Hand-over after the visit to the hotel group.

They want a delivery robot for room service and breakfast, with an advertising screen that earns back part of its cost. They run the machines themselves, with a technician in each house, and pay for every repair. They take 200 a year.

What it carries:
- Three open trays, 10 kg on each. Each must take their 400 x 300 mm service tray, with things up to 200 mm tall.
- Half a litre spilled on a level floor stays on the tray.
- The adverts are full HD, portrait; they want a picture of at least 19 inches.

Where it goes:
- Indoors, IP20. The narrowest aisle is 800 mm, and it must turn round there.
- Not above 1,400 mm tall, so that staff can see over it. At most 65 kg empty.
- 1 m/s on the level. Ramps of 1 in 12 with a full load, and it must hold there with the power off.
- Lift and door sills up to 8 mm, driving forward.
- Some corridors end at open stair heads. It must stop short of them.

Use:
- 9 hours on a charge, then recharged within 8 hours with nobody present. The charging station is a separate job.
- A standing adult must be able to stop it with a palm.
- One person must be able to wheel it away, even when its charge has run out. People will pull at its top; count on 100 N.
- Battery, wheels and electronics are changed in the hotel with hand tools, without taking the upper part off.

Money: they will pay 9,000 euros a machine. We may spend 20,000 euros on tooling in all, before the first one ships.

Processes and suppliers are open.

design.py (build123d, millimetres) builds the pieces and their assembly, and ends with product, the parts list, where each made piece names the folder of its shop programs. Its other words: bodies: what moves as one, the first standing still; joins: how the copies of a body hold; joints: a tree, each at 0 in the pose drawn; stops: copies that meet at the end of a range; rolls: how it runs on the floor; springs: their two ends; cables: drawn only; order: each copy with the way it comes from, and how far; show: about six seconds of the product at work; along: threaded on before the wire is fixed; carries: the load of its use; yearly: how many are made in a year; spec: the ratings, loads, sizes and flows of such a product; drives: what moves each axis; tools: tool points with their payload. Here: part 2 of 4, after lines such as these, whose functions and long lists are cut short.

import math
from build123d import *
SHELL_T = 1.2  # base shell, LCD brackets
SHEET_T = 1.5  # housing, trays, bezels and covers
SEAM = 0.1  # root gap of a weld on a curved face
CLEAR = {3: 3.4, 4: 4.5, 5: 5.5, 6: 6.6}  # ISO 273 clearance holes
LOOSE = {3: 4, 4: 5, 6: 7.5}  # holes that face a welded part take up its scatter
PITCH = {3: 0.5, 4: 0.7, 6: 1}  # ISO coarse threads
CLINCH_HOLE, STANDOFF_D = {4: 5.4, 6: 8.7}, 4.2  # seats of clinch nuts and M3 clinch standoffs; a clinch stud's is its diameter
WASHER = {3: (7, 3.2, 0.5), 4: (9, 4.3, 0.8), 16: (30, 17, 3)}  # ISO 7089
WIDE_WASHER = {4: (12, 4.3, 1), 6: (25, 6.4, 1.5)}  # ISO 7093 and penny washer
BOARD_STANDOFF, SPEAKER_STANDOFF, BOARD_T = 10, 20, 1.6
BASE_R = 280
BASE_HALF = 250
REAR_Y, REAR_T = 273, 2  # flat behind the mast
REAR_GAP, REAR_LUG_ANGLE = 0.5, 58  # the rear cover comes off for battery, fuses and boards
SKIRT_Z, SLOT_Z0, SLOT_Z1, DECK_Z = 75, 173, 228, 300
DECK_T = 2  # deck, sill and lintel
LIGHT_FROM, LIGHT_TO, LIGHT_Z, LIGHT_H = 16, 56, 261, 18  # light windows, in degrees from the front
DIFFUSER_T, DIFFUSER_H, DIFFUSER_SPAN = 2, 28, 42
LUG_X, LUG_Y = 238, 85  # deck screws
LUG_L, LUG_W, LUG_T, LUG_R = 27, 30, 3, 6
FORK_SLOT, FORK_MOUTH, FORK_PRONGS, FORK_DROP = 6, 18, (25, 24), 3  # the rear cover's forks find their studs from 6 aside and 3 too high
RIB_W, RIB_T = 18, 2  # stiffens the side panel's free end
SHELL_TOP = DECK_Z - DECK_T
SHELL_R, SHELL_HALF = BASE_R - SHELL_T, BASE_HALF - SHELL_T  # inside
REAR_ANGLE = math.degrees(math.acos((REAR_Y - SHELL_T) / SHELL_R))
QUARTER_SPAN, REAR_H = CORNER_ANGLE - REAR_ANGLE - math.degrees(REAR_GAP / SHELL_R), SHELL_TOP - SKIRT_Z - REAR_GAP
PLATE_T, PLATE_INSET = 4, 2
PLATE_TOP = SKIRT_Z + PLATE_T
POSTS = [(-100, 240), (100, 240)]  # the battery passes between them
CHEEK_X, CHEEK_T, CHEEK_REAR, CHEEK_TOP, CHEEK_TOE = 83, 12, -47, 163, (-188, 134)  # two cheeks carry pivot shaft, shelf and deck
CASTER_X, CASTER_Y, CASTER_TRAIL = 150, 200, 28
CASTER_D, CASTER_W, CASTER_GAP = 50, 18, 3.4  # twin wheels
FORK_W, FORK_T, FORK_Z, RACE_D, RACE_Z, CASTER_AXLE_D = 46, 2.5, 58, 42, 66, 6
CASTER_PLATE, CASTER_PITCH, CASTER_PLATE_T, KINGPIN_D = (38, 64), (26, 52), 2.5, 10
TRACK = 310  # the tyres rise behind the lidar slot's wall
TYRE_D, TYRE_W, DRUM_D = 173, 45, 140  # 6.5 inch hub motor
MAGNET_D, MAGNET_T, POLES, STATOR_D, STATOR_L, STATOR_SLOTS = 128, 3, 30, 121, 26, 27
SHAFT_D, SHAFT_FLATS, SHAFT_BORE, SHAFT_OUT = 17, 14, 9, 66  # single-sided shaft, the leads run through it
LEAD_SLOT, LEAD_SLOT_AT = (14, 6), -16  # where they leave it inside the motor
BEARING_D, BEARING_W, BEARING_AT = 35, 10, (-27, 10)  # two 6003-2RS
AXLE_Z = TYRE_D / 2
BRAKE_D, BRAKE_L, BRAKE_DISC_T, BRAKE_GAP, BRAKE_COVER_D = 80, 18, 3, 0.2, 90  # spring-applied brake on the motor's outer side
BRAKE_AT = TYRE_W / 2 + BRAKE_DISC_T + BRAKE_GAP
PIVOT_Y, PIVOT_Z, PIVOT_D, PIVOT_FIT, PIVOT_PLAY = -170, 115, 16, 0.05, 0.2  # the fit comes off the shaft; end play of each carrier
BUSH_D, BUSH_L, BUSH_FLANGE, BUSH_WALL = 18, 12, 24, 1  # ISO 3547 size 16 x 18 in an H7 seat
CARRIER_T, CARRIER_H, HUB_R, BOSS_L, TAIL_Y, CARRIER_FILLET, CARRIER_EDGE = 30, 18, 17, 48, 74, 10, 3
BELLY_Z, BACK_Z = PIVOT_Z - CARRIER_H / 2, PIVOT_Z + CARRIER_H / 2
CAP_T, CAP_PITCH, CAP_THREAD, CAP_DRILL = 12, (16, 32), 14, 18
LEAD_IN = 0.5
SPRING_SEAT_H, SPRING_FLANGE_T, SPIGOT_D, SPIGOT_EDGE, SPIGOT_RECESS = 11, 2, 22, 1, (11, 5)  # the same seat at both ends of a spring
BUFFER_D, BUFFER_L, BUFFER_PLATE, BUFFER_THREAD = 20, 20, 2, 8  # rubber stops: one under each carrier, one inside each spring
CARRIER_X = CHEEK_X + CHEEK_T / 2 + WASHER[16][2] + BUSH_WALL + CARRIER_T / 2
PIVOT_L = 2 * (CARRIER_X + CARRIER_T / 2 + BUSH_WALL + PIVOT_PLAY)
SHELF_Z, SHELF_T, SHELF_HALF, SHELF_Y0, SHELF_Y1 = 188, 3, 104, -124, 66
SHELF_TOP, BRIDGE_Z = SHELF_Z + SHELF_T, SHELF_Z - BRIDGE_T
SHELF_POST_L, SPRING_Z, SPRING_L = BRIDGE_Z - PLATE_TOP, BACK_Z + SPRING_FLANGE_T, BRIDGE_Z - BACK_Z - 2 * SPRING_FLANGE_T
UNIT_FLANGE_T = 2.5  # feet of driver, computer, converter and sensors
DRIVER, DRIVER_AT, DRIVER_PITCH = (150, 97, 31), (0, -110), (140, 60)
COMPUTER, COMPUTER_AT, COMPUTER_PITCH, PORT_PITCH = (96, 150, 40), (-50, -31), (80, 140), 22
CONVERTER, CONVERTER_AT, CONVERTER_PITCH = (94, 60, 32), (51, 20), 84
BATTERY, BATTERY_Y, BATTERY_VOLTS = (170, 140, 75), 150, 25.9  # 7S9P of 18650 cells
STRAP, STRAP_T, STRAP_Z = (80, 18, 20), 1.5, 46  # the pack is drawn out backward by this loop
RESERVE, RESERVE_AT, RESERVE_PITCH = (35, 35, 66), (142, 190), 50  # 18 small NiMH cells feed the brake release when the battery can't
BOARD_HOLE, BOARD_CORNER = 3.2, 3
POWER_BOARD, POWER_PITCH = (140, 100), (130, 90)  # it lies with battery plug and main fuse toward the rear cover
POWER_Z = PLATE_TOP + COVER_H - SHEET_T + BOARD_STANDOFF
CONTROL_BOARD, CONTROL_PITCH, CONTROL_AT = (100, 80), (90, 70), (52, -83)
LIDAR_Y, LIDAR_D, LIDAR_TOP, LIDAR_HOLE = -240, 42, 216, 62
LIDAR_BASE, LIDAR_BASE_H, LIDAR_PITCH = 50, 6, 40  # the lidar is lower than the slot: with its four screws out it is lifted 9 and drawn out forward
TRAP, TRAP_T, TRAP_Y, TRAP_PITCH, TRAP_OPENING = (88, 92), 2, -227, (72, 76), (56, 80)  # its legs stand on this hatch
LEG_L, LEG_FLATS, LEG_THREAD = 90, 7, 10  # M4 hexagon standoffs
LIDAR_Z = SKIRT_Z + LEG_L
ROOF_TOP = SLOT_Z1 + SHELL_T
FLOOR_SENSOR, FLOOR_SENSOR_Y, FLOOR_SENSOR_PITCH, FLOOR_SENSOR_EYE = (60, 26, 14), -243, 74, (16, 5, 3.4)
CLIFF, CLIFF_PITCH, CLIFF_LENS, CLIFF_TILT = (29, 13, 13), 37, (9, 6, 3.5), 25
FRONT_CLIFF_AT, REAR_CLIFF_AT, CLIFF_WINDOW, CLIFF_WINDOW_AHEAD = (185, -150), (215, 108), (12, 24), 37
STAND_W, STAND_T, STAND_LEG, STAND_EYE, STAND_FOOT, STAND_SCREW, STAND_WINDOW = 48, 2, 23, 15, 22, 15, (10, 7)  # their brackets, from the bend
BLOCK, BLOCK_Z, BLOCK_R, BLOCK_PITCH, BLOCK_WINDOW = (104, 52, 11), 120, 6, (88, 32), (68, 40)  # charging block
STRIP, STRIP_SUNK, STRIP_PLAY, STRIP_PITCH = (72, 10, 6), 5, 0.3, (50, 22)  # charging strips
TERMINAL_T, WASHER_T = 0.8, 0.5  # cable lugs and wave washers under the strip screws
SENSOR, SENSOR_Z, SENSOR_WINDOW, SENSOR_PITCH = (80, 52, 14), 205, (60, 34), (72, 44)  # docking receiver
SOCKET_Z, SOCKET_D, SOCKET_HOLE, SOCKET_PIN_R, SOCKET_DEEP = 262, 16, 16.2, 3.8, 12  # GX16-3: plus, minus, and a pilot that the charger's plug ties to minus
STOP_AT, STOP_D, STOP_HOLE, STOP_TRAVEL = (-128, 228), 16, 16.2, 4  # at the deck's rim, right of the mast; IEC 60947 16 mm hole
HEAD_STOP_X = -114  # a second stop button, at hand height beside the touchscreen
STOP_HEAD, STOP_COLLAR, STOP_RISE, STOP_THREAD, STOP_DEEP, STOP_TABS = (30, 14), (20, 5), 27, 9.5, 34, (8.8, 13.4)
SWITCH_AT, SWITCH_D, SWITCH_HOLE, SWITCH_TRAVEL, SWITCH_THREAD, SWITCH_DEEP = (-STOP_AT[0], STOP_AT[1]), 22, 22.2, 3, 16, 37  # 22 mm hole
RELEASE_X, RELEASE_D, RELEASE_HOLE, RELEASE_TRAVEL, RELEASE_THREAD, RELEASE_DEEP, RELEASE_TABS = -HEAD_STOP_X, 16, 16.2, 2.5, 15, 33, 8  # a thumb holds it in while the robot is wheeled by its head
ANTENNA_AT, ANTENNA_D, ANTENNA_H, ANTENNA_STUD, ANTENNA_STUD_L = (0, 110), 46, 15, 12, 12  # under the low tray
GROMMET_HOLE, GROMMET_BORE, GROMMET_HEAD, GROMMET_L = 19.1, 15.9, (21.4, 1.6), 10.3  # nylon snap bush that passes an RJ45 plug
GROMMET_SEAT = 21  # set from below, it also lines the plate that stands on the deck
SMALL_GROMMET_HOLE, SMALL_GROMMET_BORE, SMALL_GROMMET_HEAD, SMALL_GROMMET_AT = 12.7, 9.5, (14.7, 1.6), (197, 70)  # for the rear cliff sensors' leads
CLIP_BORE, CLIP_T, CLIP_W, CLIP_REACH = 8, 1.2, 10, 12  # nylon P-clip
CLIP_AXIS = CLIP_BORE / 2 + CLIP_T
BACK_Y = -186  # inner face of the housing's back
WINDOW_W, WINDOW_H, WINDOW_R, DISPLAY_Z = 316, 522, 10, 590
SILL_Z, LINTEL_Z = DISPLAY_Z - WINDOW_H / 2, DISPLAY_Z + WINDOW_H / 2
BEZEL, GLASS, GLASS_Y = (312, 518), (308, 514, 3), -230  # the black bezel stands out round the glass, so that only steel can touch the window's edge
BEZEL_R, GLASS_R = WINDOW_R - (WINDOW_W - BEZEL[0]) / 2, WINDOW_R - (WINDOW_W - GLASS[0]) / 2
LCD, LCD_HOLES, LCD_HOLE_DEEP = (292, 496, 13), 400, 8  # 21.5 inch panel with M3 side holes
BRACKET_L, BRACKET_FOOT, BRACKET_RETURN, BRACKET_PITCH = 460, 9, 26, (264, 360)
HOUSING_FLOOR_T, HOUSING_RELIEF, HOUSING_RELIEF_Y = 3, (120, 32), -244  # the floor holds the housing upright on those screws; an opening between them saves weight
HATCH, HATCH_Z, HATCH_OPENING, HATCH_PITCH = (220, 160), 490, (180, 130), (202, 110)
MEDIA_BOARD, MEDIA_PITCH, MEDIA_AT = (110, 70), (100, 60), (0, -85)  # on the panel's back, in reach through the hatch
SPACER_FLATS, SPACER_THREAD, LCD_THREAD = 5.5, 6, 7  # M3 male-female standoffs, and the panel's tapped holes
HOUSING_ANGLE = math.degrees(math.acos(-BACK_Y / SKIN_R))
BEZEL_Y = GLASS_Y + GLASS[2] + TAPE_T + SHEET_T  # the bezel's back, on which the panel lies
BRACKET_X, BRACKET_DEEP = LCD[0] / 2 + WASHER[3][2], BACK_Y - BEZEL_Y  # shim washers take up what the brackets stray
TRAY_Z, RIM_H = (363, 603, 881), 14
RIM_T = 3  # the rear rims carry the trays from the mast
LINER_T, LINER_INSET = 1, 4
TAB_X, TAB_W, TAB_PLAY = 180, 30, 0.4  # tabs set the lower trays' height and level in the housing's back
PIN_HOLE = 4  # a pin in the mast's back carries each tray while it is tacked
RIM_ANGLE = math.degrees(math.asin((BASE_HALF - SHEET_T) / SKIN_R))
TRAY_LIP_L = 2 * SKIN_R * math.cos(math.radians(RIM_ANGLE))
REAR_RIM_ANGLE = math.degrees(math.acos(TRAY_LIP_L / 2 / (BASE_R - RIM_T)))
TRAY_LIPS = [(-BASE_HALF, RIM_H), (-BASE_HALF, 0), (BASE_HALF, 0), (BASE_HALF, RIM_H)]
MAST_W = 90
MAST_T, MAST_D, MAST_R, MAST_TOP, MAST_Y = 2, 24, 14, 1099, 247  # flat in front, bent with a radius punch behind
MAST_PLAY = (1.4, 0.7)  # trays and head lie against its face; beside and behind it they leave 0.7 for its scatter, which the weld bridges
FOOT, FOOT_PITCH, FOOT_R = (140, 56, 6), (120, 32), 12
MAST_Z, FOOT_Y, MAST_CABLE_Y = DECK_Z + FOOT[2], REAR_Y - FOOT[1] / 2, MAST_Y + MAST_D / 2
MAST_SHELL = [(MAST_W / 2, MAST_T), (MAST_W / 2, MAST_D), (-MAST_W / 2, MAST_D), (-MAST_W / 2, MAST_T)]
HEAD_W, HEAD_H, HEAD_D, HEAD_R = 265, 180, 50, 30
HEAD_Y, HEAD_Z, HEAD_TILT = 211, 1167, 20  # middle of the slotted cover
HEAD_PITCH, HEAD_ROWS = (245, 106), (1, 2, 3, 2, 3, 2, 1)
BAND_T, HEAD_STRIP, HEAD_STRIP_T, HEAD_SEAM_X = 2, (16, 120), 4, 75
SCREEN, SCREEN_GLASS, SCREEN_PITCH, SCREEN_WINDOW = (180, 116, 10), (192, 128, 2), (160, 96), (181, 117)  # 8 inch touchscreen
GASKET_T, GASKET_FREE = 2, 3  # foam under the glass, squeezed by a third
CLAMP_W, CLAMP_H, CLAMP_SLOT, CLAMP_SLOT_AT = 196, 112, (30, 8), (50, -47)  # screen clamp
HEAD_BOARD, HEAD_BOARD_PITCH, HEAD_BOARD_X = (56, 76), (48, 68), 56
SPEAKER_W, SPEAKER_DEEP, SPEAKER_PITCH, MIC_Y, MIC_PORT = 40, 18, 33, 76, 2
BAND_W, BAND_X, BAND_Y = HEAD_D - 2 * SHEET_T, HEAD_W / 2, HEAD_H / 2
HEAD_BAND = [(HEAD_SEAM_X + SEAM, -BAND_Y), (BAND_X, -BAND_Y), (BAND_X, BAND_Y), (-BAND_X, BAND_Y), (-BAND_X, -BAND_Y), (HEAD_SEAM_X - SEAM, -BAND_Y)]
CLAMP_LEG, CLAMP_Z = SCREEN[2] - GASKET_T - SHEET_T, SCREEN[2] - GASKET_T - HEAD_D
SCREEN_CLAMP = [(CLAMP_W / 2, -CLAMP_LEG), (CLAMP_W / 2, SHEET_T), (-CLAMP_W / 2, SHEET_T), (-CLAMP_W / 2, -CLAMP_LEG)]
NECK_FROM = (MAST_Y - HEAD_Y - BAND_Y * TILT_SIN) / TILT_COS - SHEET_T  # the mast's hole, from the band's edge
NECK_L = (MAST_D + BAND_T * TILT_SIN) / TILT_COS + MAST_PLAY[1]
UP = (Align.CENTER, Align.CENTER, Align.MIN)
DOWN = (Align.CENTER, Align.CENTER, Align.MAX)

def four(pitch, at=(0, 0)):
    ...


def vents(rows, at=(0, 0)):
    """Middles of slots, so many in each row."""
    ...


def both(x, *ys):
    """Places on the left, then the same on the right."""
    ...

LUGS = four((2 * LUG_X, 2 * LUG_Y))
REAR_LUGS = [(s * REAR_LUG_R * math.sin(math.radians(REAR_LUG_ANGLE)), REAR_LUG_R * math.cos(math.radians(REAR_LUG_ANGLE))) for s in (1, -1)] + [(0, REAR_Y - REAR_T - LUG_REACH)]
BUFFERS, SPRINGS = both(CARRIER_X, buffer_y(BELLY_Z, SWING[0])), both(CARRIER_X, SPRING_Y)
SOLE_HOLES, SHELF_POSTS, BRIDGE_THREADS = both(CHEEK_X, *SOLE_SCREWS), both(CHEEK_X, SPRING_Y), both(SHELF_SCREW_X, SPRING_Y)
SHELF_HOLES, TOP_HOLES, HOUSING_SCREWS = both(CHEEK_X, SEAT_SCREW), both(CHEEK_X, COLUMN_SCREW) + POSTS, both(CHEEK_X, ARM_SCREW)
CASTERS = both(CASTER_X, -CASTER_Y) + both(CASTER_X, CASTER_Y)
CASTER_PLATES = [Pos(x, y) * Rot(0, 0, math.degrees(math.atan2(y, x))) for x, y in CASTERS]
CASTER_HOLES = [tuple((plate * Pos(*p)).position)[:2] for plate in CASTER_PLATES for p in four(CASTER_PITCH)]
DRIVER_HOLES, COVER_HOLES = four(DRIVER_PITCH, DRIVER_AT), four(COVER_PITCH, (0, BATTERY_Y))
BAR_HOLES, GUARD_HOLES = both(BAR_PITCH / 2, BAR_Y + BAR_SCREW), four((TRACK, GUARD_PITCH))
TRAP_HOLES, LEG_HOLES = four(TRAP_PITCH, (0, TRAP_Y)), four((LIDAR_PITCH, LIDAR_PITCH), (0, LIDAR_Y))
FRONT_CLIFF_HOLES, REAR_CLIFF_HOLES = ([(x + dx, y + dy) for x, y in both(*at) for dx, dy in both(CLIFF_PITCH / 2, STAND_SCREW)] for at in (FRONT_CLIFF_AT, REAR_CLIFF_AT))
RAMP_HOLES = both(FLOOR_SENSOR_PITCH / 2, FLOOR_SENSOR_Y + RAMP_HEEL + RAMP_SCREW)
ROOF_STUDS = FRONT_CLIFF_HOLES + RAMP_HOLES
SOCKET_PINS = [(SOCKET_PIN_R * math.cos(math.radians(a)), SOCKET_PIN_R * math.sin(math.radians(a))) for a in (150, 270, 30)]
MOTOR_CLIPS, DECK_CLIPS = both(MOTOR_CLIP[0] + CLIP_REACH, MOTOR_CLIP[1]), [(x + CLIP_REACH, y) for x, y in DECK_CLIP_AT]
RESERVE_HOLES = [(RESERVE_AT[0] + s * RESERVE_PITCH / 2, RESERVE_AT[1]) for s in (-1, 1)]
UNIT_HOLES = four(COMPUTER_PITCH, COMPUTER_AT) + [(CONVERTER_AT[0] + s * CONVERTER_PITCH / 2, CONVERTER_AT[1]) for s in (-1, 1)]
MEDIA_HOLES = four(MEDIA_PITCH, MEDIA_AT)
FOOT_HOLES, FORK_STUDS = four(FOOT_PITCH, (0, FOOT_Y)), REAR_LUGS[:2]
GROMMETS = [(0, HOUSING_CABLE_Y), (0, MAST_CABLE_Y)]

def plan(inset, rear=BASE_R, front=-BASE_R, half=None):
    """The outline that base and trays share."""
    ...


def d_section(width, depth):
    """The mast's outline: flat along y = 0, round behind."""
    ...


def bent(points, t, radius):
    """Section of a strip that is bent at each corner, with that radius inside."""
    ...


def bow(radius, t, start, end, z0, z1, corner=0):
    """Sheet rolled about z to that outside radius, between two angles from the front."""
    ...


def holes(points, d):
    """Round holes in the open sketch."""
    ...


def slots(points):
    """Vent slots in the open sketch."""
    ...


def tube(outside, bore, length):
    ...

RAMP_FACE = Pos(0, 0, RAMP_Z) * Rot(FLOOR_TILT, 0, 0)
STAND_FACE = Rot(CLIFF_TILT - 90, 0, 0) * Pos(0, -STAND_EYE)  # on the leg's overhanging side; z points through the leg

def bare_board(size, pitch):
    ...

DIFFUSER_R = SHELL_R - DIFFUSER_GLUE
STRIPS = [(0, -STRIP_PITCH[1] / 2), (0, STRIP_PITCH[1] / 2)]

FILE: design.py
# ---------------------------------------------------------------- trays
def tray_floor(front, tabs=False):
    """The flat of a tray, between the bends of its two lips."""
    half, mast = BASE_HALF - 2 * SHEET_T, d_section(MAST_W + MAST_PLAY[0], MAST_D + MAST_PLAY[1])
    ends = [plan(SHEET_T + SEAM, front=front, rear=0, half=half), plan(RIM_T + SEAM, front=0, half=half)]
    with BuildSketch() as flat:
        Rectangle(2 * half, TRAY_LIP_L)
        add(ends)
        with Locations((0, MAST_Y)):
            add(mast, mode=Mode.SUBTRACT)
        if tabs:
            with Locations(*both(TAB_X, front)):
                Rectangle(TAB_W, 2 * SHEET_T)
    return flat.sketch


def tray(front, tabs=False):
    flat, lips = tray_floor(front, tabs), bent(TRAY_LIPS, SHEET_T, SHEET_T)
    with BuildPart() as sheet:
        with BuildSketch(Plane.XZ):
            add(lips)
            Rectangle(2 * (BASE_HALF - 2 * SHEET_T), RIM_H, mode=Mode.SUBTRACT)
        extrude(amount=TRAY_LIP_L / 2, both=True)
        extrude(flat, amount=SHEET_T)
    return sheet.part


def make_lower_tray():
    return tray(BACK_Y + SHEET_T, tabs=True)


def make_top_tray():
    return tray(-BASE_R)


def make_rear_rim():
    return bow(BASE_R, RIM_T, -REAR_RIM_ANGLE, REAR_RIM_ANGLE, 0, RIM_H)


def make_front_rim():
    return bow(BASE_R, SHEET_T, -RIM_ANGLE, RIM_ANGLE, 0, RIM_H)


STUB_SPAN = RIM_ANGLE - HOUSING_ANGLE


def make_rim_stub():
    """Closes a lower tray between its lip and the display housing."""
    return bow(BASE_R, SHEET_T, -STUB_SPAN / 2, STUB_SPAN / 2, 0, RIM_H)


def liner(front):
    outline = plan(LINER_INSET, front=front)
    with BuildPart() as mat:
        with BuildSketch():
            add(outline)
            with Locations((0, MAST_Y - 1)):
                RectangleRounded(MAST_W + 2, 2 * MAST_D, 1, align=(Align.CENTER, Align.MIN), mode=Mode.SUBTRACT)
        extrude(amount=LINER_T)
    return mat.part


def make_lower_liner():
    return liner(BACK_Y + LINER_INSET)


def make_top_liner():
    return liner(-BASE_R)


# ---------------------------------------------------------------- mast and head
def make_mast_face():
    with BuildPart() as face:
        with BuildSketch():
            Rectangle(MAST_W, MAST_TOP - MAST_Z, align=(Align.CENTER, Align.MIN))
        extrude(amount=MAST_T)
    return face.part


PIN_Z = [z - PIN_HOLE / 2 - MAST_Z for z in TRAY_Z]


def make_mast_shell():
    section = bent(MAST_SHELL, MAST_T, MAST_R - MAST_T)
    with BuildPart() as shell:
        extrude(section, amount=MAST_TOP - MAST_Z, dir=(0, 0, 1))
        with Locations(*[(0, MAST_D, z) for z in PIN_Z]):
            Cylinder(PIN_HOLE / 2, 4 * MAST_T, rotation=(90, 0, 0), mode=Mode.SUBTRACT)
    return shell.part


def make_mast_foot():
    with BuildPart() as foot:
        with BuildSketch():
            RectangleRounded(*FOOT[:2], FOOT_R)
            holes(four(FOOT_PITCH), 6)
            holes([(0, MAST_CABLE_Y - FOOT_Y)], GROMMET_SEAT)
        extrude(amount=FOOT[2])
    return foot.part


def make_head_band():
    """One strip round the four corners; z = 0 is the cover's side, and the mast enters from below."""
    section, neck = bent(HEAD_BAND, BAND_T, HEAD_R - BAND_T), d_section(MAST_W + MAST_PLAY[0], NECK_L)
    with BuildPart() as band:
        extrude(section, amount=BAND_W, dir=(0, 0, -1))
        with BuildSketch(Plane((0, -BAND_Y, -NECK_FROM), x_dir=(1, 0, 0), z_dir=(0, 1, 0))):
            add(neck)
        extrude(amount=BAND_T, mode=Mode.SUBTRACT)
    return band.part


def make_head_bezel():
    with BuildPart() as bezel:
        with BuildSketch():
            RectangleRounded(HEAD_W, HEAD_H, HEAD_R)
            RectangleRounded(*SCREEN_WINDOW, 1, mode=Mode.SUBTRACT)
            holes([(0, MIC_Y)], MIC_PORT)
            holes([(HEAD_STOP_X, 0)], STOP_HOLE)
            holes([(RELEASE_X, 0)], RELEASE_HOLE)
        extrude(amount=SHEET_T)
    return bezel.part


def make_head_strip():
    with BuildPart() as strip:
        with BuildSketch() as flat:
            with Locations((BAND_X - BAND_T - HEAD_PITCH[0] / 2, 0)):
                Rectangle(*HEAD_STRIP, align=(Align.MAX, Align.CENTER))
            fillet(flat.vertices().group_by(Axis.X)[0], 4)
            holes([(0, -HEAD_PITCH[1] / 2), (0, HEAD_PITCH[1] / 2)], 4)
        extrude(amount=HEAD_STRIP_T)
    return strip.part


def make_head_cover():
    with BuildPart() as cover:
        with BuildSketch():
            RectangleRounded(HEAD_W, HEAD_H, HEAD_R)
            slots(vents(HEAD_ROWS))
            holes(four(HEAD_PITCH), LOOSE[4])
        extrude(amount=SHEET_T)
    return cover.part


def make_screen_gasket():
    with BuildPart() as gasket:
        with BuildSketch():
            RectangleRounded(*SCREEN_GLASS[:2], 3)
            RectangleRounded(*SCREEN_WINDOW, 1, mode=Mode.SUBTRACT)
        extrude(amount=GASKET_FREE)
    return gasket.part


CLAMP_STANDOFFS = four(HEAD_BOARD_PITCH, (HEAD_BOARD_X, 0)) + four((SPEAKER_PITCH, SPEAKER_PITCH))


def make_screen_clamp():
    """Its legs bear on the bezel while its screws draw the touchscreen onto the gasket; it carries board and speaker."""
    section = bent(SCREEN_CLAMP, SHEET_T, SHEET_T)
    with BuildPart() as clamp:
        with BuildSketch(Plane.XZ):
            add(section)
        extrude(amount=CLAMP_H / 2, both=True)
        with BuildSketch():
            with Locations(*four(SCREEN_PITCH)):
                Circle(CLEAR[3] / 2)
            with Locations(*CLAMP_STANDOFFS):
                Circle(STANDOFF_D / 2)
            with Locations(CLAMP_SLOT_AT):
                SlotOverall(*CLAMP_SLOT)
        extrude(amount=SHEET_T, mode=Mode.SUBTRACT)
    return clamp.part


# ---------------------------------------------------------------- bought: caster, and hub motor with z outward along the axle
def turned(*profile):
    """A body of revolution about z, from (radius, z) corners."""
    with BuildPart() as body:
        with BuildSketch(Plane.XZ):
            Polygon(*profile, align=None)
        revolve(axis=Axis.Z)
    return body.part


def make_motor_shaft():
    shoulder = CARRIER_X + CARRIER_T / 2 - TRACK / 2
    with BuildPart() as shaft:
        with Locations((0, 0, -SHAFT_OUT)):
            Cylinder(SHAFT_D / 2, SHAFT_OUT + BRAKE_AT + BRAKE_L, align=UP)
        chamfer(shaft.edges().filter_by(GeomType.CIRCLE), LEAD_IN)
        with Locations(*[(0, s * (SHAFT_FLATS + SHAFT_D) / 2, shoulder) for s in (-1, 1)]):
            Box(SHAFT_D, SHAFT_D, SHAFT_OUT, align=DOWN, mode=Mode.SUBTRACT)
        Hole(SHAFT_BORE / 2)
        with BuildSketch(Plane.YZ):
            with Locations((0, LEAD_SLOT_AT), (0, BRAKE_AT + BRAKE_L / 2)):
                SlotOverall(*LEAD_SLOT, rotation=90)
        extrude(amount=SHAFT_D, both=True, mode=Mode.SUBTRACT)
    return shaft.part


def make_motor_stator():
    with BuildPart() as stator:
        with BuildSketch():
            Circle(STATOR_D / 2)
            Circle(36, mode=Mode.SUBTRACT)
            with PolarLocations(STATOR_D / 2, STATOR_SLOTS):
                Rectangle(34, 5, mode=Mode.SUBTRACT)
        extrude(amount=STATOR_L / 2, both=True)
        Cylinder(36, 6)  # web and hub
        Cylinder(13, 2 * BEARING_AT[1] - 2)
        Cylinder(SHAFT_D / 2, STATOR_L, mode=Mode.SUBTRACT)
    return stator.part


def make_motor_winding():
    return turned((44, STATOR_L / 2), (57, STATOR_L / 2), (57, 16), (55, 17.5), (46, 17.5), (44, 16))


def make_motor_encoder():
    return tube(60, 30, 4)


def make_motor_drum():
    rim, side = DRUM_D / 2, TYRE_W / 2
    return turned((SHAFT_D / 2 + 0.5, side), (rim - 2, side), (rim, side - 2), (rim, -20), (MAGNET_D / 2, -20), (MAGNET_D / 2, 19), (26, 19), (22, BEARING_AT[1]),
                  (BEARING_D / 2, BEARING_AT[1]), (BEARING_D / 2, BEARING_AT[1] + BEARING_W), (14, BEARING_AT[1] + BEARING_W), (14, 21), (SHAFT_D / 2 + 0.5, 21))


def make_motor_cover():
    z = BEARING_AT[0]
    return turned((SHAFT_D / 2 + 0.5, z - 1.5), (23, z - 1.5), (28, -23), (DRUM_D / 2, -23), (DRUM_D / 2, -20), (23, -20), (22, z + BEARING_W),
                  (BEARING_D / 2, z + BEARING_W), (BEARING_D / 2, z), (14, z), (14, z - 0.5), (SHAFT_D / 2 + 0.5, z - 0.5))


def make_motor_brake():
    """Coil, springs and armature, keyed to the shaft; without current the springs press the armature on the disc."""
    return tube(BRAKE_D, SHAFT_D, BRAKE_L)


def make_motor_brake_disc():
    return tube(BRAKE_D, BRAKE_D / 2, BRAKE_DISC_T)


def make_motor_brake_cover():
    r, z0, z1 = BRAKE_COVER_D / 2, TYRE_W / 2, BRAKE_AT + BRAKE_L + 1
    return turned((r - SHEET_T, z0), (r, z0), (r, z1 + 0.5), (r - 1, z1 + SHEET_T), (0, z1 + SHEET_T), (0, z1), (r - SHEET_T, z1))


def make_motor_magnets():
    with BuildPart() as ring:
        with BuildSketch():
            Circle(MAGNET_D / 2)
            Circle(MAGNET_D / 2 - MAGNET_T, mode=Mode.SUBTRACT)
            with PolarLocations(MAGNET_D / 2 - MAGNET_T, POLES):
                Rectangle(MAGNET_T, 1, mode=Mode.SUBTRACT)
        extrude(amount=STATOR_L / 2 + 1, both=True)
    return ring.part


def make_motor_bearing_inner():
    return tube(22.8, SHAFT_D, BEARING_W)


def make_motor_bearing_outer():
    return tube(BEARING_D, 22.9, BEARING_W)


def make_tyre():
    with BuildPart() as tyre:
        with BuildSketch(Plane.XZ) as section:
            with Locations((DRUM_D / 2, 0)):
                Rectangle((TYRE_D - DRUM_D) / 2, TYRE_W, align=(Align.MIN, Align.CENTER))
            fillet(section.vertices().group_by(Axis.X)[-1], 8)
            with Locations((TYRE_D / 2, -7), (TYRE_D / 2, 7)):
                Rectangle(4, 2.5, mode=Mode.SUBTRACT)
        revolve(axis=Axis.Z)
    return tyre.part


def make_caster_plate():
    """Top plate, upper race and kingpin; z = 0 is the floor."""
    with BuildPart() as plate:
        with BuildSketch(Plane.XY.offset(SKIRT_Z)):
            RectangleRounded(*CASTER_PLATE, 5)
            holes(four(CASTER_PITCH), CLEAR[5])
        extrude(amount=-CASTER_PLATE_T)
        with Locations((0, 0, RACE_Z)):
            Cylinder(RACE_D / 2 - 3, SKIRT_Z - RACE_Z, align=UP)
        with Locations((0, 0, FORK_Z - FORK_T - 0.1)):
            Cylinder(KINGPIN_D / 2, RACE_Z - FORK_Z + 2 * FORK_T, align=UP)
            Cylinder(KINGPIN_D / 2 + 3, 2, align=DOWN)
    return plate.part


def make_caster_fork():
    axle = (-CASTER_TRAIL, CASTER_D / 2)
    with BuildPart() as fork:
        with BuildSketch(Plane.YZ) as side:
            Polygon((axle[0] - 9, FORK_Z), (axle[0] - 7, axle[1] - 8), (axle[0] + 6, axle[1] - 8), (RACE_D / 2, FORK_Z - 10), (RACE_D / 2, FORK_Z), align=None)
            fillet(side.vertices().group_by(Axis.Y)[0], 6)
        extrude(amount=FORK_W / 2, both=True)
        fillet(fork.edges().filter_by(Axis.Y).group_by(Axis.Z)[-1], FORK_T + 1)
        with Locations((0, 0, FORK_Z - FORK_T)):
            Box(FORK_W - 2 * FORK_T, 2 * CASTER_D, FORK_Z, align=DOWN, mode=Mode.SUBTRACT)
        with Locations((0, 0, FORK_Z)):  # lower race
            Cylinder(RACE_D / 2, RACE_Z - FORK_Z, align=UP)
        fillet(fork.edges().group_by(Axis.Z)[-1], 3)
        with Locations((0, 0, FORK_Z)):
            Cylinder(KINGPIN_D / 2 + 0.1, RACE_D, mode=Mode.SUBTRACT)
        with Locations((0, *axle)):  # axle bolt with its head and nut
            Cylinder(CASTER_AXLE_D / 2, FORK_W + 12, rotation=(0, 90, 0))
        for way in (-1, 1):
            with BuildSketch(Plane.YZ.offset(way * FORK_W / 2)):
                with Locations(axle):
                    RegularPolygon(5, 6, major_radius=False)
            extrude(amount=way * 4)
    return fork.part


def make_caster_wheel():
    with BuildPart() as wheel:
        with BuildSketch(Plane.XZ) as section:
            with Locations((CASTER_AXLE_D / 2 + 0.1, 0)):
                Rectangle((CASTER_D - CASTER_AXLE_D) / 2 - 0.1, CASTER_W, align=(Align.MIN, Align.CENTER))
            fillet(section.vertices().group_by(Axis.X)[-1], 4)
            with Locations((13, -CASTER_W / 2), (13, CASTER_W / 2)):
                RectangleRounded(10, 5, 2, mode=Mode.SUBTRACT)
        revolve(axis=Axis.Z)
    return wheel.part


def make_flanged_bush():
    bore, z = PIVOT_D / 2, BUSH_WALL - BUSH_L
    return turned((bore, z), (BUSH_D / 2 - 0.2, z), (BUSH_D / 2, z + 0.6), (BUSH_D / 2, 0), (BUSH_FLANGE / 2, 0), (BUSH_FLANGE / 2, BUSH_WALL), (bore + 0.5, BUSH_WALL), (bore, BUSH_WALL - 0.5))


def make_buffer_plate():
    return turned((3, 0), (BUFFER_D / 2 - 0.3, 0), (BUFFER_D / 2 - 0.3, BUFFER_PLATE), (4.7, BUFFER_PLATE), (4.7, BUFFER_THREAD + 1), (0, BUFFER_THREAD + 1), (0, BUFFER_THREAD), (3, BUFFER_THREAD))


def make_buffer_rubber():
    return turned((0, BUFFER_THREAD + 1), (4.7, BUFFER_THREAD + 1), (4.7, BUFFER_PLATE), (BUFFER_D / 2, BUFFER_PLATE), (BUFFER_D / 2, BUFFER_L), (0, BUFFER_L))


# ---------------------------------------------------------------- bought: electrics, all but lidar and glass
def finned_case(size, body, screws):
    """A case with cooling fins on a flat foot."""
    with BuildPart() as case:
        with BuildSketch():
            RectangleRounded(*size[:2], 3)
            holes(screws, CLEAR[4])
        extrude(amount=UNIT_FLANGE_T)
        Box(*body, size[2], align=UP)
        with Locations((0, 0, size[2])):
            with GridLocations(10, 0, int(body[0] // 10) - 1, 1):
                Box(5, body[1], 5, align=DOWN, mode=Mode.SUBTRACT)
    return case.part


def make_motor_driver():
    with BuildPart() as driver:
        add(finned_case(DRIVER, (DRIVER[0] - 22, DRIVER[1] - 10), four(DRIVER_PITCH)))
        with Locations((0, DRIVER[1] / 2 - 5, 8)):  # plugs for two motors, supply and bus
            with GridLocations(30, 0, 4, 1):
                Box(26, 10, 14, align=UP)
    return driver.part


def make_computer():
    with BuildPart() as computer:
        add(finned_case(COMPUTER, (COMPUTER[0], COMPUTER[1] - 22), four(COMPUTER_PITCH)))
        with Locations((0, 0, COMPUTER[2] / 2 - 2)):  # sockets at both ends
            with GridLocations(PORT_PITCH, COMPUTER[1] - 22, 4, 2):
                Box(16, 4, 14)
    return computer.part


def make_converter():
    return finned_case(CONVERTER, (CONVERTER[0] - 22, CONVERTER[1]), [(-CONVERTER_PITCH / 2, 0), (CONVERTER_PITCH / 2, 0)])


def make_battery():
    with BuildPart() as pack:
        Box(*BATTERY, align=UP)
        fillet(pack.edges(), 5)
        with BuildSketch(Plane.XY.offset(STRAP_Z)):
            with Locations((0, BATTERY[1] / 2)):
                RectangleRounded(STRAP[0], 2 * STRAP[1], 10)
                RectangleRounded(STRAP[0] - 2 * STRAP_T, 2 * (STRAP[1] - STRAP_T), 10 - STRAP_T, mode=Mode.SUBTRACT)
        extrude(amount=STRAP[2])
    return pack.part


def make_lidar():
    with BuildPart() as lidar:
        with BuildSketch():
            RectangleRounded(LIDAR_BASE, LIDAR_BASE, 4)
            holes(four((LIDAR_PITCH, LIDAR_PITCH)), CLEAR[4])
        extrude(amount=LIDAR_BASE_H)
        Cylinder(LIDAR_D / 2, LIDAR_TOP - LIDAR_Z, align=UP)
        fillet(lidar.edges().group_by(Axis.Z)[-1], 4)
    return lidar.part


def make_lidar_leg():
    with BuildPart() as leg:
        with BuildSketch():
            RegularPolygon(LEG_FLATS / 2, 6, major_radius=False, rotation=30)
        extrude(amount=LEG_L)
        with Locations((0, 0, 0), (0, 0, LEG_L)):
            Cylinder(2, 2 * LEG_THREAD, mode=Mode.SUBTRACT)
    return leg.part


def eared_case(size, pitch, d):
    """A small case with an ear for a screw at each end."""
    with BuildPart() as case:
        with BuildSketch():
            SlotCenterToCenter(pitch, 2.5 * d)
            holes(both(pitch / 2, 0), CLEAR[d])
        extrude(amount=UNIT_FLANGE_T)
        Box(*size, align=UP)
    return case.part


def make_reserve_battery():
    return eared_case(RESERVE, RESERVE_PITCH, 4)


def make_floor_sensor():
    """Its eye looks along y."""
    with BuildPart() as sensor:
        add(eared_case(FLOOR_SENSOR, FLOOR_SENSOR_PITCH, 4))
        with Locations((0, FLOOR_SENSOR[1] / 2)):
            Box(*FLOOR_SENSOR_EYE, align=(Align.CENTER, Align.MIN, Align.MIN))
    return sensor.part


def make_cliff_sensor():
    with BuildPart() as sensor:
        add(eared_case(CLIFF, CLIFF_PITCH, 3))
        Box(*CLIFF_LENS, align=DOWN)
    return sensor.part


LED_R, LED_T, LED_SPAN = DIFFUSER_R - DIFFUSER_T - SEAM, 3, LIGHT_TO - LIGHT_FROM


def make_led_strip():
    return bow(LED_R, LED_T, -LED_SPAN / 2, LED_SPAN / 2, -5, 5)

def make_docking_sensor():
    with BuildPart() as sensor:
        with BuildSketch():
            RectangleRounded(*SENSOR[:2], 2)
        extrude(amount=-SENSOR[2])
        with BuildSketch():
            RectangleRounded(SENSOR_WINDOW[0] - 1, SENSOR_WINDOW[1] - 1, 2)
        extrude(amount=REAR_T)
        with Locations(*four(SENSOR_PITCH)):
            Cylinder(1.5, 7, align=DOWN, mode=Mode.SUBTRACT)
    return sensor.part


def make_charge_socket():
    with BuildPart() as socket:
        add(turned((0, -7.5), (8, -7.5), (8, -2.5), (9.5, -2.5), (9.5, 0), (SOCKET_D / 2, 0), (SOCKET_D / 2, 11.5), (6.6, 11.5), (6.6, 1), (0, 1)))
        with Locations(*[(x, y, -SOCKET_DEEP) for x, y in SOCKET_PINS]):
            Cylinder(1, 21.5, align=UP)
    return socket.part


def hexagon_nut(across, bore, high, z=0):
    with BuildPart() as nut:
        with BuildSketch(Plane.XY.offset(z)):
            RegularPolygon(across / 2, 6, major_radius=False)
            Circle(bore / 2, mode=Mode.SUBTRACT)
        extrude(amount=high)
    return nut.part


def make_socket_nut():
    return hexagon_nut(18, SOCKET_D, 2, REAR_T)


def make_switch_nut():
    return hexagon_nut(25, SWITCH_D, -3, -DECK_T)


def make_antenna():
    with BuildPart() as antenna:
        Cylinder(ANTENNA_D / 2, ANTENNA_H, align=UP)
        fillet(antenna.edges().group_by(Axis.Z)[-1], 8)
        Cylinder(ANTENNA_STUD / 2, ANTENNA_STUD_L, align=DOWN)
    return antenna.part


def make_antenna_nut():
    return hexagon_nut(15, ANTENNA_STUD, -3, -DECK_T)


def make_stop_body():
    (across, high), bore = STOP_COLLAR, 6.7
    return turned((0, -STOP_THREAD), (STOP_D / 2, -STOP_THREAD), (STOP_D / 2, 0), (across / 2, 0), (across / 2, high - 1), (across / 2 - 1, high), (bore, high), (bore, 0), (0, 0))


def make_stop_head():
    with BuildPart() as head:
        with Locations((0, 0, STOP_RISE)):
            Cylinder(STOP_HEAD[0] / 2, STOP_HEAD[1], align=DOWN)
        fillet(head.edges().group_by(Axis.Z)[-1], STOP_HEAD[1] / 2)
        with Locations((0, 0, STOP_TRAVEL)):
            Cylinder(6.6, STOP_RISE - STOP_HEAD[1], align=UP)
    return head.part


def make_stop_nut():
    with BuildPart() as nut:
        with BuildSketch(Plane.XY.offset(-DECK_T)):
            Circle(STOP_COLLAR[0] / 2)
            with PolarLocations(STOP_COLLAR[0] / 2, 12):
                Circle(1, mode=Mode.SUBTRACT)
            Circle(STOP_D / 2, mode=Mode.SUBTRACT)
        extrude(amount=-4)
    return nut.part


def make_stop_contacts():
    with BuildPart() as contacts:
        with Locations((0, 0, -STOP_THREAD)):
            Box(STOP_COLLAR[0], STOP_COLLAR[0], 6, align=DOWN)
            with GridLocations(STOP_TABS[0], 0, 2, 1):
                Box(8.5, 17.8, 18.5, align=DOWN)
            with Locations(*four(STOP_TABS)):
                Box(2.8, 0.5, STOP_DEEP - STOP_THREAD, align=DOWN)
    return contacts.part


def make_main_switch():
    with BuildPart() as switch:
        add(turned((0, -30), (10, -30), (10, -SWITCH_THREAD), (SWITCH_D / 2, -SWITCH_THREAD), (SWITCH_D / 2, 0), (12.5, 0), (12.5, 1.4), (11.7, 2.2), (8.6, 2.2), (8.6, -SWITCH_TRAVEL), (0, -SWITCH_TRAVEL)))
        with Locations((-5.5, 0, -SWITCH_DEEP), (5.5, 0, -SWITCH_DEEP)):
            Box(0.8, 2.8, SWITCH_DEEP - 30, align=UP)
    return switch.part


def make_switch_button():
    return turned((0, 0), (8.5, 0), (8.5, 2.5), (0, 2.5))


def make_brake_release_switch():
    r, block, well = RELEASE_D / 2, 26, -RELEASE_TRAVEL - 0.5
    with BuildPart() as switch:
        add(turned((0, -block), (r - 1, -block), (r - 1, -RELEASE_THREAD), (r, -RELEASE_THREAD), (r, 0), (r + 1, 0), (r + 1, 1.2), (r + 0.2, 2), (6.1, 2), (6.1, well), (0, well)))
        with Locations((0, 0, -RELEASE_DEEP)), GridLocations(RELEASE_TABS / 2, 0, 3, 1):
            Box(0.5, 2.8, RELEASE_DEEP - block, align=UP)
    return switch.part


def make_brake_release_button():
    with BuildPart() as button:
        add(turned((0, -0.5), (6, -0.5), (6, 2.3), (0, 2.3)))
        fillet(button.edges().sort_by(Axis.Z)[-1], 0.25)
    return button.part


def make_brake_release_nut():
    return hexagon_nut(18, RELEASE_D, -3, -DECK_T)


def make_ring_terminal():
    with BuildPart() as terminal:
        with BuildSketch():
            Circle(4)
            Rectangle(11, 4, align=(Align.MIN, Align.CENTER))
            Circle(2.15, mode=Mode.SUBTRACT)
        extrude(amount=TERMINAL_T)
        with Locations((14, 0, 2.5)):
            Cylinder(2.4, 10, rotation=(0, 90, 0))
    return terminal.part


def snap_bush(hole, inside, head, panel):
    bore, neck, (across, high) = inside / 2, hole / 2 - 0.05, head
    with BuildPart() as grommet:
        add(turned((bore, -GROMMET_L), (neck - 0.3, -GROMMET_L), (neck + 0.4, -panel), (neck, -panel), (neck, 0), (across / 2, 0), (across / 2, high), (bore + 1, high), (bore, 0)))
        with PolarLocations(0, 2, angular_range=180):  # slits between its fingers
            Box(across, 1.5, GROMMET_L, align=DOWN, mode=Mode.SUBTRACT)
    return grommet.part


def make_grommet():
    return snap_bush(GROMMET_HOLE, GROMMET_BORE, GROMMET_HEAD, DECK_T)


def make_small_grommet():
    return snap_bush(SMALL_GROMMET_HOLE, SMALL_GROMMET_BORE, SMALL_GROMMET_HEAD, PLATE_T)


def make_cable_clip():
    """Its screw stands at the origin, and the cables run along y."""
    with BuildPart() as clip:
        with BuildSketch(Plane.XZ):
            with Locations((-CLIP_REACH, 0)):
                Rectangle(CLIP_REACH + CLIP_W / 2, 2 * CLIP_T, align=Align.MIN)
            with Locations((-CLIP_REACH, CLIP_AXIS)):
                Circle(CLIP_AXIS)
                Circle(CLIP_BORE / 2, mode=Mode.SUBTRACT)
        extrude(amount=CLIP_W / 2, both=True)
        Cylinder(2.2, 2 * CLIP_T, align=UP, mode=Mode.SUBTRACT)
    return clip.part


def make_display_glass():
    with BuildPart() as glass:
        with BuildSketch():
            RectangleRounded(*GLASS[:2], GLASS_R)
        extrude(amount=GLASS[2])
        chamfer(glass.edges().group_by(Axis.Z)[-1], 1)
    return glass.part


def make_lcd_panel():
    with BuildPart() as panel:
        Box(*LCD, align=DOWN)
        with Locations(*[(x, y, -LCD_HOLE_DEEP) for x, y in four((LCD[0], LCD_HOLES))]):
            Cylinder(1.5, 2 * LCD_THREAD, rotation=(0, 90, 0), mode=Mode.SUBTRACT)
        with Locations(*[(x, y, -LCD[2]) for x, y in MEDIA_HOLES]):
            Cylinder(1.5, LCD_THREAD, align=UP, mode=Mode.SUBTRACT)
        with Locations((0, -LCD[1] / 2 + 60, -LCD[2])):  # LVDS and backlight sockets
            Box(60, 12, 4, align=DOWN)
    return panel.part


def module(size, pitch):
    """A bought computer board with its heat sink and a row of sockets at each end."""
    with BuildPart() as board:
        add(bare_board(size, pitch))
        Box(25, 25, 11, align=UP)
        with GridLocations(0, size[1] - 10, 1, 2):
            Box(pitch[0] - 14, 10, 10, align=UP)
    return board.part


def make_media_board():
    return module(MEDIA_BOARD, MEDIA_PITCH)


def make_media_standoff():
    undercut = 1.5 * PITCH[3]
    with BuildPart() as standoff:
        Cylinder(0.59 * SPACER_FLATS, BOARD_STANDOFF, align=UP)
        chamfer(standoff.edges().filter_by(GeomType.CIRCLE), 0.08 * SPACER_FLATS)
        with BuildSketch():
            RegularPolygon(SPACER_FLATS / 2, 6, major_radius=False, rotation=30)
        extrude(amount=BOARD_STANDOFF, mode=Mode.INTERSECT)
        with Locations((0, 0, BOARD_STANDOFF)):
            Cylinder(1.5, SPACER_THREAD, align=DOWN, mode=Mode.SUBTRACT)
        Cylinder(1.5 - 0.65 * PITCH[3], undercut, align=DOWN)
        with Locations((0, 0, -undercut)):
            Cylinder(1.5, SPACER_THREAD - undercut, align=DOWN)
        chamfer(standoff.edges().group_by(Axis.Z)[0], 0.6 * PITCH[3])
    return standoff.part


def make_head_board():
    return module(HEAD_BOARD, HEAD_BOARD_PITCH)


def make_touchscreen():
    with BuildPart() as screen:
        with BuildSketch():
            RectangleRounded(*SCREEN_GLASS[:2], 3)
        extrude(amount=-SCREEN_GLASS[2])
        with BuildSketch():
            RectangleRounded(*SCREEN[:2], 1)
        extrude(amount=SCREEN[2])
        with Locations(*[(x, y, SCREEN[2]) for x, y in four(SCREEN_PITCH)]):
            Cylinder(1.5, 6, align=DOWN, mode=Mode.SUBTRACT)
    return screen.part


def make_speaker():
    with BuildPart() as speaker:
        with BuildSketch():
            RectangleRounded(SPEAKER_W, SPEAKER_W, 2)
            holes(four((SPEAKER_PITCH, SPEAKER_PITCH)), BOARD_HOLE)
        extrude(amount=1)
        add(turned((0, -SPEAKER_DEEP), (15, -SPEAKER_DEEP), (15, -8), (12, -8), (18.5, 0), (0, 0)))
        add(turned((0, -2), (6, -5), (17, 1), (0, 1)), mode=Mode.SUBTRACT)
    return speaker.part


def make_microphone():
    with BuildPart() as capsule:
        Cylinder(3, 2.7, align=UP)
    return capsule.part


# ---------------------------------------------------------------- bought: fasteners
def screw(d, length, head, key):
    with BuildPart() as part:
        add(turned((0, -length), (0.38 * d, -length), (d / 2, 0.12 * d - length), (d / 2, 0), *head, (0, head[-1][1])))
        with BuildSketch(Plane.XY.offset(head[-1][1])):
            RegularPolygon(key / 2, 6, major_radius=False)
        extrude(amount=-0.6 * head[-1][1], mode=Mode.SUBTRACT)
    return part.part


def make_button_screw(d, length):
    across, high, key = {3: (5.7, 1.65, 2), 4: (7.6, 2.2, 2.5), 6: (10.5, 3.3, 4)}[d]  # ISO 7380
    return screw(d, length, [(across / 2, 0), (across / 2, 0.15 * high), (0.45 * across, 0.4 * high), (0.35 * across, 0.75 * high), (0.62 * key, high)], key)


def make_cap_screw(d, length):
    across, key = {4: (7, 3), 6: (10, 5)}[d]  # ISO 4762
    return screw(d, length, [(across / 2, 0), (across / 2, 0.9 * d), (across / 2 - 0.1 * d, d)], key)


def make_set_screw():
    with BuildPart() as part:  # ISO 4026 M6 x 10
        add(turned((0, -10), (2.4, -10), (3, -9.4), (3, 0), (0, 0)))
        with BuildSketch():
            RegularPolygon(1.5, 6, major_radius=False)
        extrude(amount=-3.9, mode=Mode.SUBTRACT)
    return part.part


def make_wave_washer():
    return tube(9, 4.3, WASHER_T)  # DIN 137, pressed flat by its screw


def make_washer(d):
    return tube(*WASHER[d])


def make_wide_washer(d):
    return tube(*WIDE_WASHER[d])


def make_nut():
    return hexagon_nut(8, 5, 4.7)  # ISO 4032 M5


def make_lock_nut():
    with BuildPart() as nut:  # ISO 10511 M4
        add(hexagon_nut(7, 4, 3.2))
        add(turned((2, 3.2), (3.3, 3.2), (2.8, 5), (2, 5)))
    return nut.part


# Clinch parts have a knurled or hexagonal head and an undercut that the sheet flows into; drawn with plain shanks
def make_clinch_nut(d):
    across, high = {4: (7.9, 2), 6: (11, 4)}[d]
    return turned((d / 2, -0.9), (CLINCH_HOLE[d] / 2, -0.9), (CLINCH_HOLE[d] / 2, 0), (across / 2, 0), (across / 2, high), (d / 2, high))


def make_clinch_stud(d, length):
    return turned((0, 0), (d / 2, 0), (d / 2, length - 0.12 * d), (0.38 * d, length), (0, length))


def make_standoff(length):
    return tube(STANDOFF_D, 3, length)


# ---------------------------------------------------------------- where the copies stand
FLIP = Rot(180, 0, 0)
SIDES = (1, -1)  # left, right


def facing_front(y, z=0):
    return Pos(0, y, z) * Rot(90, 0, 0)


def facing_rear(y, z=0):
    return Pos(0, y, z) * Rot(90, 0, 0) * Rot(0, 180, 0)


def on(frame, points, z=0, turn=Rot(0, 0, 0)):
    return [frame * Pos(x, y, z) * turn for x, y in points]


FLOOR = Location()
HEAD = Pos(0, HEAD_Y, HEAD_Z) * Rot(90 + HEAD_TILT, 0, 0)
CLAMP = HEAD * Pos(0, 0, CLAMP_Z)
REAR = facing_rear(REAR_Y)
HATCH_FACE = facing_front(BACK_Y + 2 * SHEET_T, HATCH_Z)
MEDIA = facing_rear(BEZEL_Y + LCD[2], DISPLAY_Z + MEDIA_AT[1])
CARRIERS = [Pos(s * CARRIER_X, 0, 0) for s in SIDES]
PIVOTS = [Pos(0, PIVOT_Y, PIVOT_Z) * Rot(0, 90 * s, 0) for s in SIDES]  # z runs outward along the pivot shaft
CHEEKS = [Pos(s * CHEEK_X - CHEEK_T / 2, 0, 0) * Plane.YZ.location for s in SIDES]
STOP_BUTTONS = [Pos(*STOP_AT, DECK_Z), HEAD * Pos(HEAD_STOP_X, 0, -HEAD_D) * FLIP]
RELEASE = HEAD * Pos(RELEASE_X, 0, -HEAD_D) * FLIP * Rot(0, 0, 90)
POWER = Pos(0, BATTERY_Y, POWER_Z) * Rot(0, 0, 180)
SOCKET_FACE = REAR * Pos(0, SOCKET_Z, -REAR_T)
FLOOR_BRACKET = Pos(0, FLOOR_SENSOR_Y, ROOF_TOP)
FLOOR_EYE = FLOOR_BRACKET * RAMP_FACE * Rot(0, 0, 180)
FRONT_STANDS, REAR_STANDS = on(FLOOR, both(*FRONT_CLIFF_AT), ROOF_TOP), on(FLOOR, both(*REAR_CLIFF_AT), SKIRT_Z, Rot(0, 180, 0))
MOTORS = [Plane((s * TRACK / 2, 0, AXLE_Z), x_dir=(0, s, 0), z_dir=(s, 0, 0)).location for s in SIDES]
LIGHTS = [Rot(0, 0, s * (LIGHT_FROM + LIGHT_TO) / 2) for s in SIDES]
TERMINALS = [(-STRIP_PITCH[0] / 2, BLOCK_Z + y) for _, y in STRIPS]
AT = {
    "Caster stud": on(FLOOR, CASTER_HOLES, PLATE_TOP, FLIP),
    "Caster plate": CASTER_PLATES,
    "Caster fork": on(FLOOR, CASTERS),
    "Caster wheel": [Pos(x + s * (CASTER_W + CASTER_GAP) / 2, y - CASTER_TRAIL, CASTER_D / 2) * Rot(0, 90, 0) for x, y in CASTERS for s in SIDES],
    "Caster nut": [p for plate in CASTER_PLATES for p in on(plate, four(CASTER_PITCH), SKIRT_Z - CASTER_PLATE_T, FLIP)],
    "Post": on(FLOOR, POSTS, PLATE_TOP),
    "Shelf post": on(FLOOR, SHELF_POSTS, PLATE_TOP),
    "Pillar screw": on(FLOOR, SOLE_HOLES + SHELF_POSTS + POSTS, SKIRT_Z, FLIP) + on(FLOOR, TOP_HOLES, DECK_Z),
    "Pivot set screw": on(facing_front(CHEEK_TOE[0]), both(CHEEK_X, PIVOT_Z)),
    "Thrust washer": [p * Pos(0, 0, CHEEK_X + CHEEK_T / 2) for p in PIVOTS],
    "Flanged bush": [place for p in PIVOTS for place in (p * Pos(0, 0, CARRIER_X + CARRIER_T / 2), p * Pos(0, 0, CARRIER_X - CARRIER_T / 2) * FLIP)],
    "Pivot washer": [p * Pos(0, 0, PIVOT_L / 2) for p in PIVOTS],
    "Pivot screw": [p * Pos(0, 0, PIVOT_L / 2 + WIDE_WASHER[6][2]) for p in PIVOTS],
    "Axle cap": [c * Pos(0, 0, AXLE_Z - SHAFT_FLATS / 2 - CAP_T) for c in CARRIERS],
    "Axle cap screw": [p for c in CARRIERS for p in on(c, four(CAP_PITCH), AXLE_Z - SHAFT_FLATS / 2 - CAP_T, FLIP)],
    "Motor winding": [p for m in MOTORS for p in (m, m * FLIP)],
    "Motor bearing": [m * Pos(0, 0, z) for m in MOTORS for z in BEARING_AT],
    "Mudguard": on(FLOOR, both(TRACK / 2, 0), PLATE_TOP),
    "Mudguard screw": on(FLOOR, GUARD_HOLES, PLATE_TOP + SHEET_T),
    "Suspension spring": on(FLOOR, SPRINGS, SPRING_Z),
    "Spring seat": on(FLOOR, SPRINGS, BACK_Z) + on(FLOOR, SPRINGS, BRIDGE_Z, FLIP),
    "Lower seat screw": on(FLOOR, SPRINGS, BACK_Z + SPRING_SEAT_H - SPIGOT_RECESS[1]),
    "Upper seat screw": on(FLOOR, SPRINGS, SHELF_Z),
    "Bridge screw": on(FLOOR, SHELF_POSTS, SHELF_Z),
    "Buffer rubber": on(FLOOR, BUFFERS, PLATE_TOP) + on(FLOOR, SPRINGS, BRIDGE_Z - SPRING_SEAT_H, FLIP),
    "Buffer screw": on(FLOOR, BUFFERS, SKIRT_Z, FLIP),
    "Shelf screw": on(FLOOR, SHELF_HOLES, SHELF_TOP),
    "Rear shelf screw": on(FLOOR, BRIDGE_THREADS, SHELF_TOP),
    "Shelf nut": on(FLOOR, UNIT_HOLES, SHELF_Z, FLIP),
    "Unit screw": on(FLOOR, DRIVER_HOLES, PLATE_TOP + UNIT_FLANGE_T) + on(FLOOR, UNIT_HOLES, SHELF_TOP + UNIT_FLANGE_T),
    "Battery cover screw": on(FLOOR, COVER_HOLES + BAR_HOLES, PLATE_TOP + SHEET_T),
    "Reserve battery screw": on(FLOOR, RESERVE_HOLES, PLATE_TOP + UNIT_FLANGE_T),  # ends inside the plate, above the caster
    "Board standoff": on(FLOOR, four(POWER_PITCH, (0, BATTERY_Y)), POWER_Z - BOARD_STANDOFF) + on(FLOOR, four(CONTROL_PITCH, CONTROL_AT), SHELF_Z)
    + on(CLAMP, CLAMP_STANDOFFS[:4]),
    "Media standoff": on(MEDIA, four(MEDIA_PITCH)),
    "Cable clip": [Pos(*p, PLATE_TOP) * Rot(0, 0, 90 - 90 * s) for p, s in zip(MOTOR_CLIPS, SIDES)] + on(FLOOR, DECK_CLIPS, SHELL_TOP, FLIP),
    "Clip stud": on(FLOOR, DECK_CLIPS, DECK_Z, FLIP),
    "Lidar stud": on(FLOOR, TRAP_HOLES, PLATE_TOP, FLIP),
    "Lidar nut": on(FLOOR, TRAP_HOLES, SKIRT_Z - TRAP_T, FLIP),
    "Lidar leg": on(FLOOR, LEG_HOLES, SKIRT_Z),
    "Leg screw": on(FLOOR, LEG_HOLES, SKIRT_Z - TRAP_T, FLIP),
    "Lidar screw": on(FLOOR, LEG_HOLES, LIDAR_Z + LIDAR_BASE_H),
    "Cliff bracket": FRONT_STANDS + REAR_STANDS,
    "Cliff sensor": [p * STAND_FACE * Pos(0, 0, STAND_T) for p in FRONT_STANDS] + [p * STAND_FACE * FLIP for p in REAR_STANDS],
    "Cliff bracket screw": on(FLOOR, REAR_CLIFF_HOLES, SKIRT_Z - STAND_T, FLIP),
    "Small grommet": on(FLOOR, both(*SMALL_GROMMET_AT), SKIRT_Z, FLIP),
    "Roof stud": on(FLOOR, ROOF_STUDS, SLOT_Z1),
    "Roof nut": on(FLOOR, FRONT_CLIFF_HOLES, ROOF_TOP + STAND_T) + on(FLOOR, RAMP_HOLES, ROOF_TOP + SHEET_T),
    "Eye stud": on(FLOOR_EYE, both(FLOOR_SENSOR_PITCH / 2, 0), -SHEET_T),
    "Eye nut": on(FLOOR_EYE, both(FLOOR_SENSOR_PITCH / 2, 0), UNIT_FLANGE_T),
    "Side panel": [Pos(x, 0, SKIRT_Z) * Plane.YZ.location for x in (SHELL_HALF, -BASE_HALF)],
    "Rear quarter": [Pos(0, 0, SKIRT_Z) * Rot(0, 0, s * (180 - REAR_ANGLE - QUARTER_SPAN / 2)) for s in SIDES],
    "Shell lug": [Pos(s * LUG_X, y, z) * Rot(0, 0, 90 - 90 * s) * Rot(tilt, 0, 0) for s in SIDES for z, tilt in ((PLATE_TOP, 0), (SHELL_TOP, 180)) for y in (-LUG_Y, LUG_Y)]
    + [Pos(*p, PLATE_TOP) * Rot(0, 0, 90 - s * REAR_LUG_ANGLE) for p, s in zip(REAR_LUGS, (*SIDES, 0))],
    "Forked lug": [Pos(*p, SHELL_TOP - FORK_DROP - LUG_T * (s > 0)) * Rot(0, 90 - 90 * s, 0) for p, s in zip(FORK_STUDS, SIDES)],
    "Fork stud": on(FLOOR, FORK_STUDS, DECK_Z, FLIP),
    "Side rib": on(facing_front(LUG_Y + LUG_W / 2), [(s * (SHELL_HALF - RIB_W / 2), PLATE_TOP + LUG_T) for s in SIDES]),
    "Shell screw": on(FLOOR, LUGS + REAR_LUGS, SKIRT_Z, FLIP),
    "Light diffuser": [Pos(0, 0, LIGHT_Z - DIFFUSER_H / 2) * turn for turn in LIGHTS],
    "LED strip": [Pos(0, 0, LIGHT_Z) * turn for turn in LIGHTS],
    "Charging strip": on(REAR * Pos(0, BLOCK_Z), STRIPS, BLOCK[2] - STRIP_SUNK),
    "Ring terminal": on(REAR, TERMINALS, 0, FLIP),
    "Strip washer": on(REAR, TERMINALS, -TERMINAL_T, FLIP) + on(REAR, [(-x, z) for x, z in TERMINALS], 0, FLIP),
    "Block screw": on(REAR, four(BLOCK_PITCH, (0, BLOCK_Z)), -REAR_T, FLIP),
    "Sensor screw": on(REAR, four(SENSOR_PITCH, (0, SENSOR_Z))),
    "Grommet": on(FLOOR, GROMMETS, SHELL_TOP, FLIP) + on(FLOOR, GROMMETS[:1], SILL_Z),
    "Frame screw": on(FLOOR, FOOT_HOLES, SHELL_TOP, FLIP),
    "Deck screw": on(FLOOR, LUGS, DECK_Z),
    "Housing screw": on(FLOOR, HOUSING_SCREWS, DECK_Z + HOUSING_FLOOR_T),
    "Housing rib": [Pos(0, 0, SILL_Z - DECK_T), Pos(0, 0, LINTEL_Z)],
    "Hatch nut": on(facing_front(BACK_Y, HATCH_Z), four(HATCH_PITCH)),
    "Hatch screw": on(HATCH_FACE, four(HATCH_PITCH), 0, FLIP),
    "LCD bracket": [Pos(s * BRACKET_X, BEZEL_Y, DISPLAY_Z) * Rot(0, 90 - 90 * s, 0) for s in SIDES],
    "Bracket nut": [facing_front(BACK_Y - SHELL_T, DISPLAY_Z) * Pos(s * BRACKET_PITCH[0] / 2, t * BRACKET_PITCH[1] / 2) for s in SIDES for t in SIDES],
    "LCD screw": [Pos(s * (BRACKET_X + SHELL_T), BEZEL_Y + LCD_HOLE_DEEP, DISPLAY_Z + t * LCD_HOLES / 2) * Rot(0, 90 * s, 0) for s in SIDES for t in SIDES],
    "LCD shim": [Pos(s * LCD[0] / 2, BEZEL_Y + LCD_HOLE_DEEP, DISPLAY_Z + t * LCD_HOLES / 2) * Rot(0, 90 * s, 0) for s in SIDES for t in SIDES],
    "Display washer": on(facing_rear(BACK_Y + SHEET_T, DISPLAY_Z), four(BRACKET_PITCH)),
    "Lower tray": [Pos(0, 0, z) for z in TRAY_Z[:2]],
    "Rear rim": [Pos(0, 0, z) * Rot(0, 0, 180) for z in TRAY_Z],
    "Rim stub": [Pos(0, 0, z) * Rot(0, 0, s * (HOUSING_ANGLE + STUB_SPAN / 2)) for z in TRAY_Z[:2] for s in SIDES],
    "Lower liner": [Pos(0, 0, z + SHEET_T) for z in TRAY_Z[:2]],
    "Head strip": [HEAD * Pos(s * HEAD_PITCH[0] / 2, 0, -SHEET_T - HEAD_STRIP_T) * Rot(0, 0, 90 - 90 * s) for s in SIDES],
    "Head screw": on(HEAD, four(HEAD_PITCH)),
    "Speaker standoff": on(CLAMP, CLAMP_STANDOFFS[4:]),
    "Speaker screw": on(CLAMP, CLAMP_STANDOFFS[4:], SPEAKER_STANDOFF + 1),
    "Screen screw": on(CLAMP, four(SCREEN_PITCH), SHEET_T),
}
AT["Lug nut"] = [p * Pos(0, 0, LUG_T) for p in AT["Shell lug"]]
AT["Cliff screw"] = [p for sensor in AT["Cliff sensor"] for p in on(sensor, both(CLIFF_PITCH / 2, 0), UNIT_FLANGE_T)]
AT["Display screw"] = [p * Pos(0, 0, WIDE_WASHER[4][2]) for p in AT["Display washer"]]
AT["Clip washer"] = [p * Pos(0, 0, 2 * CLIP_T) for p in AT["Cable clip"]]
